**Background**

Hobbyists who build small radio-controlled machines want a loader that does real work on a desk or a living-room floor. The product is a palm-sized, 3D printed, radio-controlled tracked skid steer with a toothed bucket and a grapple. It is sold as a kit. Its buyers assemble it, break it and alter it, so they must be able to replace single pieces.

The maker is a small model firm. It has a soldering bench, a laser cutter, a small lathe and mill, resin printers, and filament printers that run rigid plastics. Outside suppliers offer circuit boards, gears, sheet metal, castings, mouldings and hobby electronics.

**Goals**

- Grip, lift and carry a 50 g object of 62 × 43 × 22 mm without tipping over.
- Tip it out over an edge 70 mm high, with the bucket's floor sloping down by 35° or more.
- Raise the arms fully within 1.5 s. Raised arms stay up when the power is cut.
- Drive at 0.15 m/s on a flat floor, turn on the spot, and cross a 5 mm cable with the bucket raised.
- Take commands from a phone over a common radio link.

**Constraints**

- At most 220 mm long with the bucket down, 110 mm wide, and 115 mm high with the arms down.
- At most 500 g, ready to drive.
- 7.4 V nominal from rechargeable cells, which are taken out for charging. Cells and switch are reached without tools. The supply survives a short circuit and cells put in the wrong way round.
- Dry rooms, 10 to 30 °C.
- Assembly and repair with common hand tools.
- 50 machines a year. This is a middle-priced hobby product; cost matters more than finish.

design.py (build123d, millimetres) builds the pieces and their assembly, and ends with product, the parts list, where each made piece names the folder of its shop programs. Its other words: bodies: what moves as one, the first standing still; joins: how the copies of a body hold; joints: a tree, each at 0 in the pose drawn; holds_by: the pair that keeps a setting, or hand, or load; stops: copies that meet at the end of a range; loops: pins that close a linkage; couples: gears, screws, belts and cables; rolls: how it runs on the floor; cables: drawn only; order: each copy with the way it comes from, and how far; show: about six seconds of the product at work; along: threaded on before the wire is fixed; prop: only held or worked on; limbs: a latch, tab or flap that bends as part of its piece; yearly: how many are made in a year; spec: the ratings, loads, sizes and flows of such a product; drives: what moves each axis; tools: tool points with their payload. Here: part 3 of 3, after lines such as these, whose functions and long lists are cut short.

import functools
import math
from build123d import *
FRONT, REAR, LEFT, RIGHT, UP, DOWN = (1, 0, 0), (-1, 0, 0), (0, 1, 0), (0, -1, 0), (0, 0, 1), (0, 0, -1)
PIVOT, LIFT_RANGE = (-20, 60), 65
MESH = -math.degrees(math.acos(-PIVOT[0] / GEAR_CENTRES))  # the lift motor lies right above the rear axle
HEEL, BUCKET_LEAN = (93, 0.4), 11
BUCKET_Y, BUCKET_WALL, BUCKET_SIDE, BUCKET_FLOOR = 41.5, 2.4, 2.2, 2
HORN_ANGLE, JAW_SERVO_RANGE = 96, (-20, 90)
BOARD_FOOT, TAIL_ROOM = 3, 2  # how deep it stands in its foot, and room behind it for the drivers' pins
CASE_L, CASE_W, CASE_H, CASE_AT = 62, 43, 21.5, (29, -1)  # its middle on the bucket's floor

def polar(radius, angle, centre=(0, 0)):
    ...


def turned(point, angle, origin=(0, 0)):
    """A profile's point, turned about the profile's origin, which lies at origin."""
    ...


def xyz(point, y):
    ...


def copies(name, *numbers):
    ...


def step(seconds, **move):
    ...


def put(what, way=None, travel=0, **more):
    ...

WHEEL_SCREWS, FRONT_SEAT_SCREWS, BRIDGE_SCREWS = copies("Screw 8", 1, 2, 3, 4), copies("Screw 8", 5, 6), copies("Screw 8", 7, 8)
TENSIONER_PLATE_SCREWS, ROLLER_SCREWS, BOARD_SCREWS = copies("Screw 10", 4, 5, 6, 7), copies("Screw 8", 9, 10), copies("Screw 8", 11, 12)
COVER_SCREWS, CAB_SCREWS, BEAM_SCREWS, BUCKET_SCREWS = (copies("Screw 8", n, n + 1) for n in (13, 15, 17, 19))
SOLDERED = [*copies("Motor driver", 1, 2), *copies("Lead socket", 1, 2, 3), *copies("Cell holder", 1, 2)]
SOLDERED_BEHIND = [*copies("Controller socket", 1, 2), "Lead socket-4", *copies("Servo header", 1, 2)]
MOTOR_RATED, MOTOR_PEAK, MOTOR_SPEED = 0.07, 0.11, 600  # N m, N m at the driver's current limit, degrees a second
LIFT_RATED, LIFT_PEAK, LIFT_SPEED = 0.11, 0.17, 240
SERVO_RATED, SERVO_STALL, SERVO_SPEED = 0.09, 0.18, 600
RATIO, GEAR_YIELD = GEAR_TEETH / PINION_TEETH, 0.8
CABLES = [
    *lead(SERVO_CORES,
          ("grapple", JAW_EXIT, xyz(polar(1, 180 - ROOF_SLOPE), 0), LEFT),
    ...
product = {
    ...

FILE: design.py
    # Only the servos know their angle. The lift takes 1.1 s from stop to stop. Its 380:1 gearbox holds it without power:
    # it takes 0.05 N m or more to turn it backward, and the loaded arms bring 0.04 N m to its shaft.
    "drives": [
        {"joint": "right track", "by": ["Gearmotor-1", "Gearmotor shaft-1"], "rated": MOTOR_RATED, "peak": MOTOR_PEAK, "speed": MOTOR_SPEED},
        {"joint": "left track", "by": ["Gearmotor-2", "Gearmotor shaft-2"], "rated": MOTOR_RATED, "peak": MOTOR_PEAK, "speed": MOTOR_SPEED},
        {"joint": "lift", "by": ["Lift gearmotor-1", "Lift gearmotor shaft-1"], "rated": LIFT_RATED * RATIO * GEAR_YIELD, "peak": LIFT_PEAK * RATIO * GEAR_YIELD, "speed": LIFT_SPEED / RATIO},
        {"joint": "tilt", "by": ["Servo-1", "Servo output-1"], "rated": SERVO_RATED, "peak": SERVO_STALL, "speed": SERVO_SPEED},
        {"joint": "grapple", "by": ["Servo-2", "Servo output-2"], "rated": SERVO_RATED, "peak": SERVO_STALL, "speed": SERVO_SPEED},
    ],
    "tools": [{"on": "Bucket-1", "at": xyz(turned((CASE_AT[0], BUCKET_FLOOR + CASE_H / 2), BUCKET_LEAN, HEEL), 0), "payload_kg": 0.05}],
    "rolls": {"along": FRONT, "wheels": [["right track", "Wheel-2"], ["right idler", "Wheel-1"], ["left track", "Wheel-3"], ["left idler", "Wheel-4"]]},
    "cables": CABLES,
    "order": [
        put(["Body-1"]),
        put(["Gearmotor-1", "Gearmotor shaft-1"], path=[(0, 6, 0), (0, 0, 40)]),
        put(["Gearmotor-2", "Gearmotor shaft-2"], path=[(0, -6, 0), (0, 0, 80)]),
        put(["Drive shaft-1", "Idle shaft-1"], RIGHT, 25), put(["Drive shaft-2", "Idle shaft-2"], LEFT, 25),
        put(copies("Axle clip", 1, 2, 3, 4), UP, 80),
        put(["Motor restraint-1", "Motor bridge-1"], UP, 70),
        put(FRONT_SEAT_SCREWS + BRIDGE_SCREWS, UP, 70),
        {"group": "lift drive", "steps": [
            put(["Lift gearmotor-1", "Lift gearmotor shaft-1"]), put(["Lift pinion-1"], RIGHT, 12), put(["Set screw-1"], xyz(polar(1, MESH + 180), 0), 10)]},
        put(["@lift drive"], UP, 60),
        put(["Motor restraint-2"], UP, 50),
        put(copies("Screw 25", 1, 2), UP, 70),
        *[move for n, out in ((1, RIGHT), (2, LEFT)) for move in (
            put([f"Tensioner mount-{n}"], out, 10),
            put(TENSIONER_PLATE_SCREWS[2 * n - 2:2 * n], out, 15),
            put(copies("Wheel", 2 * n - 1, 2 * n), out, 25),
            put(WHEEL_SCREWS[2 * n - 2:2 * n], out, 20),
            put([f"Tensioner roller-{n}"], out, 25),
            put([f"Washer-{n}"], out, 10),
            put([ROLLER_SCREWS[n - 1]], out, 15),
            put([f"Track-{n}"], in_place="wound"))],  # a closed loop, stretched over the wheels from the side
        put(["Arm gear-1"], path=[(-1.1, 0, 1.8), (0, 0, 58)]),
        put(["Right arm-1"], RIGHT, 55),
        put(["Arm clip-1"], UP, 40),
        put(["Left arm-1"], LEFT, 62),
        put(["Screw 16-1"], LEFT, 50),
        # The rear parts are soldered first and their pins clipped to 1 mm, since the cell holders then cover these joints
        {"group": "electronics", "steps": [
            put(["Main board-1"]), put(SOLDERED_BEHIND, REAR, 20),
            put(["Power switch-1", "Switch knob-1"], FRONT, 20), put(SOLDERED[:-1], FRONT, 20), put(SOLDERED[-1:], FRONT, 20), put(["Controller-1"], REAR, 20)]},
        put(["@electronics"], path=[(0, 0, BOARD_FOOT + 0.5), (TAIL_ROOM, 0, 0), (0, 0, 85)]),  # over the rear motors' leads, which lie forward along the floor
        put(BOARD_SCREWS, FRONT, 60),
        put(copies("Lead plug", 1, 2, 3), path=[(15, 0, 0), (0, 0, 70)]),
        put(copies("Cell", 1, 2), FRONT, 60),
        {"group": "tilt drive", "steps": [
            put(["Cross beam-1"]), put(["Servo-1", "Servo output-1"], FRONT, 20), put(copies("Tab screw", 1, 2), LEFT, 30),
            put(["Servo horn-1"], LEFT, 15), put(["Horn screw-1"], LEFT, 15), put(["Attachment mount-1"], path=[(0, 3.5, 0), (25, 0, 0)])]},
        put(["@tilt drive"], FRONT, 25),
        put(BEAM_SCREWS, FRONT, 25),
        put(["Screw 12-1"], RIGHT, 35), put(["Screw 12-2"], LEFT, 35),
        put(["Bucket-1"], FRONT, 15),
        put(BUCKET_SCREWS, FRONT, 55),
        put(["Earphone case-1"], path=[(3, 0, 3), (0, 0, 40)]),
        {"group": "jaw", "steps": [
            put(["Grapple-1"]), put(["Servo-2", "Servo output-2"], RIGHT, 35), put(copies("Tab screw", 3, 4), RIGHT, 25),
            put(["Servo horn-2"], RIGHT, 10), put(["Horn screw-2"], RIGHT, 10)]},
        put(["@jaw"], UP, 40),
        put(["Screw 10-1"], RIGHT, 15), put(["Screw 10-2"], LEFT, 15),
        put(["Grapple rod-1"], RIGHT, 10),
        put(["Screw 10-3", "Rod screw-1"], RIGHT, 15),
        put(["Rod nut-1"], path=[(0, 4.8, 0), (0, 0, 25)]),
        put(copies("Servo plug", 1, 2), path=[(-8, 0, 0), (0, 0, 30)]),  # once their leads are threaded through the left arm's window and the tower
        {"group": "cab", "steps": [put(["Cab-1"]), put(copies("Lamp", 1, 2), path=[(-13, 0, 0), (0, 0, -65)])]},
        put(["@cab"], UP, 70),
        put([CAB_SCREWS[0]], RIGHT, 20), put([CAB_SCREWS[1]], LEFT, 20),
        put(["Lead plug-4"], path=[(-17, 0, 0), (0, 10, 0), (-42, 0, 0)]),  # with the cab tipped open
        put(["Rear cover-1"], path=[(0, 0, 7.8), (-28, 0, 0)]),
        put(COVER_SCREWS, REAR, 15),
    ],
    "show": [
        step(0.7, lift=3, tilt=11, grapple=JAW_SERVO_RANGE[1], roll=0),
        step(1.0, lift=3, tilt=11, grapple=JAW_SERVO_RANGE[1], roll=100),
        step(0.6, lift=3, tilt=0, grapple=0, roll=100),
        step(1.4, lift=LIFT_RANGE, tilt=60, grapple=0, roll=100),
        step(0.8, lift=LIFT_RANGE, tilt=110, grapple=0, roll=100),
        step(1.5, lift=0, tilt=0, grapple=0, roll=0),
    ],
    "spec": {"grams": 365, "size": [185, 100, 100], "volts": 7.4},
}
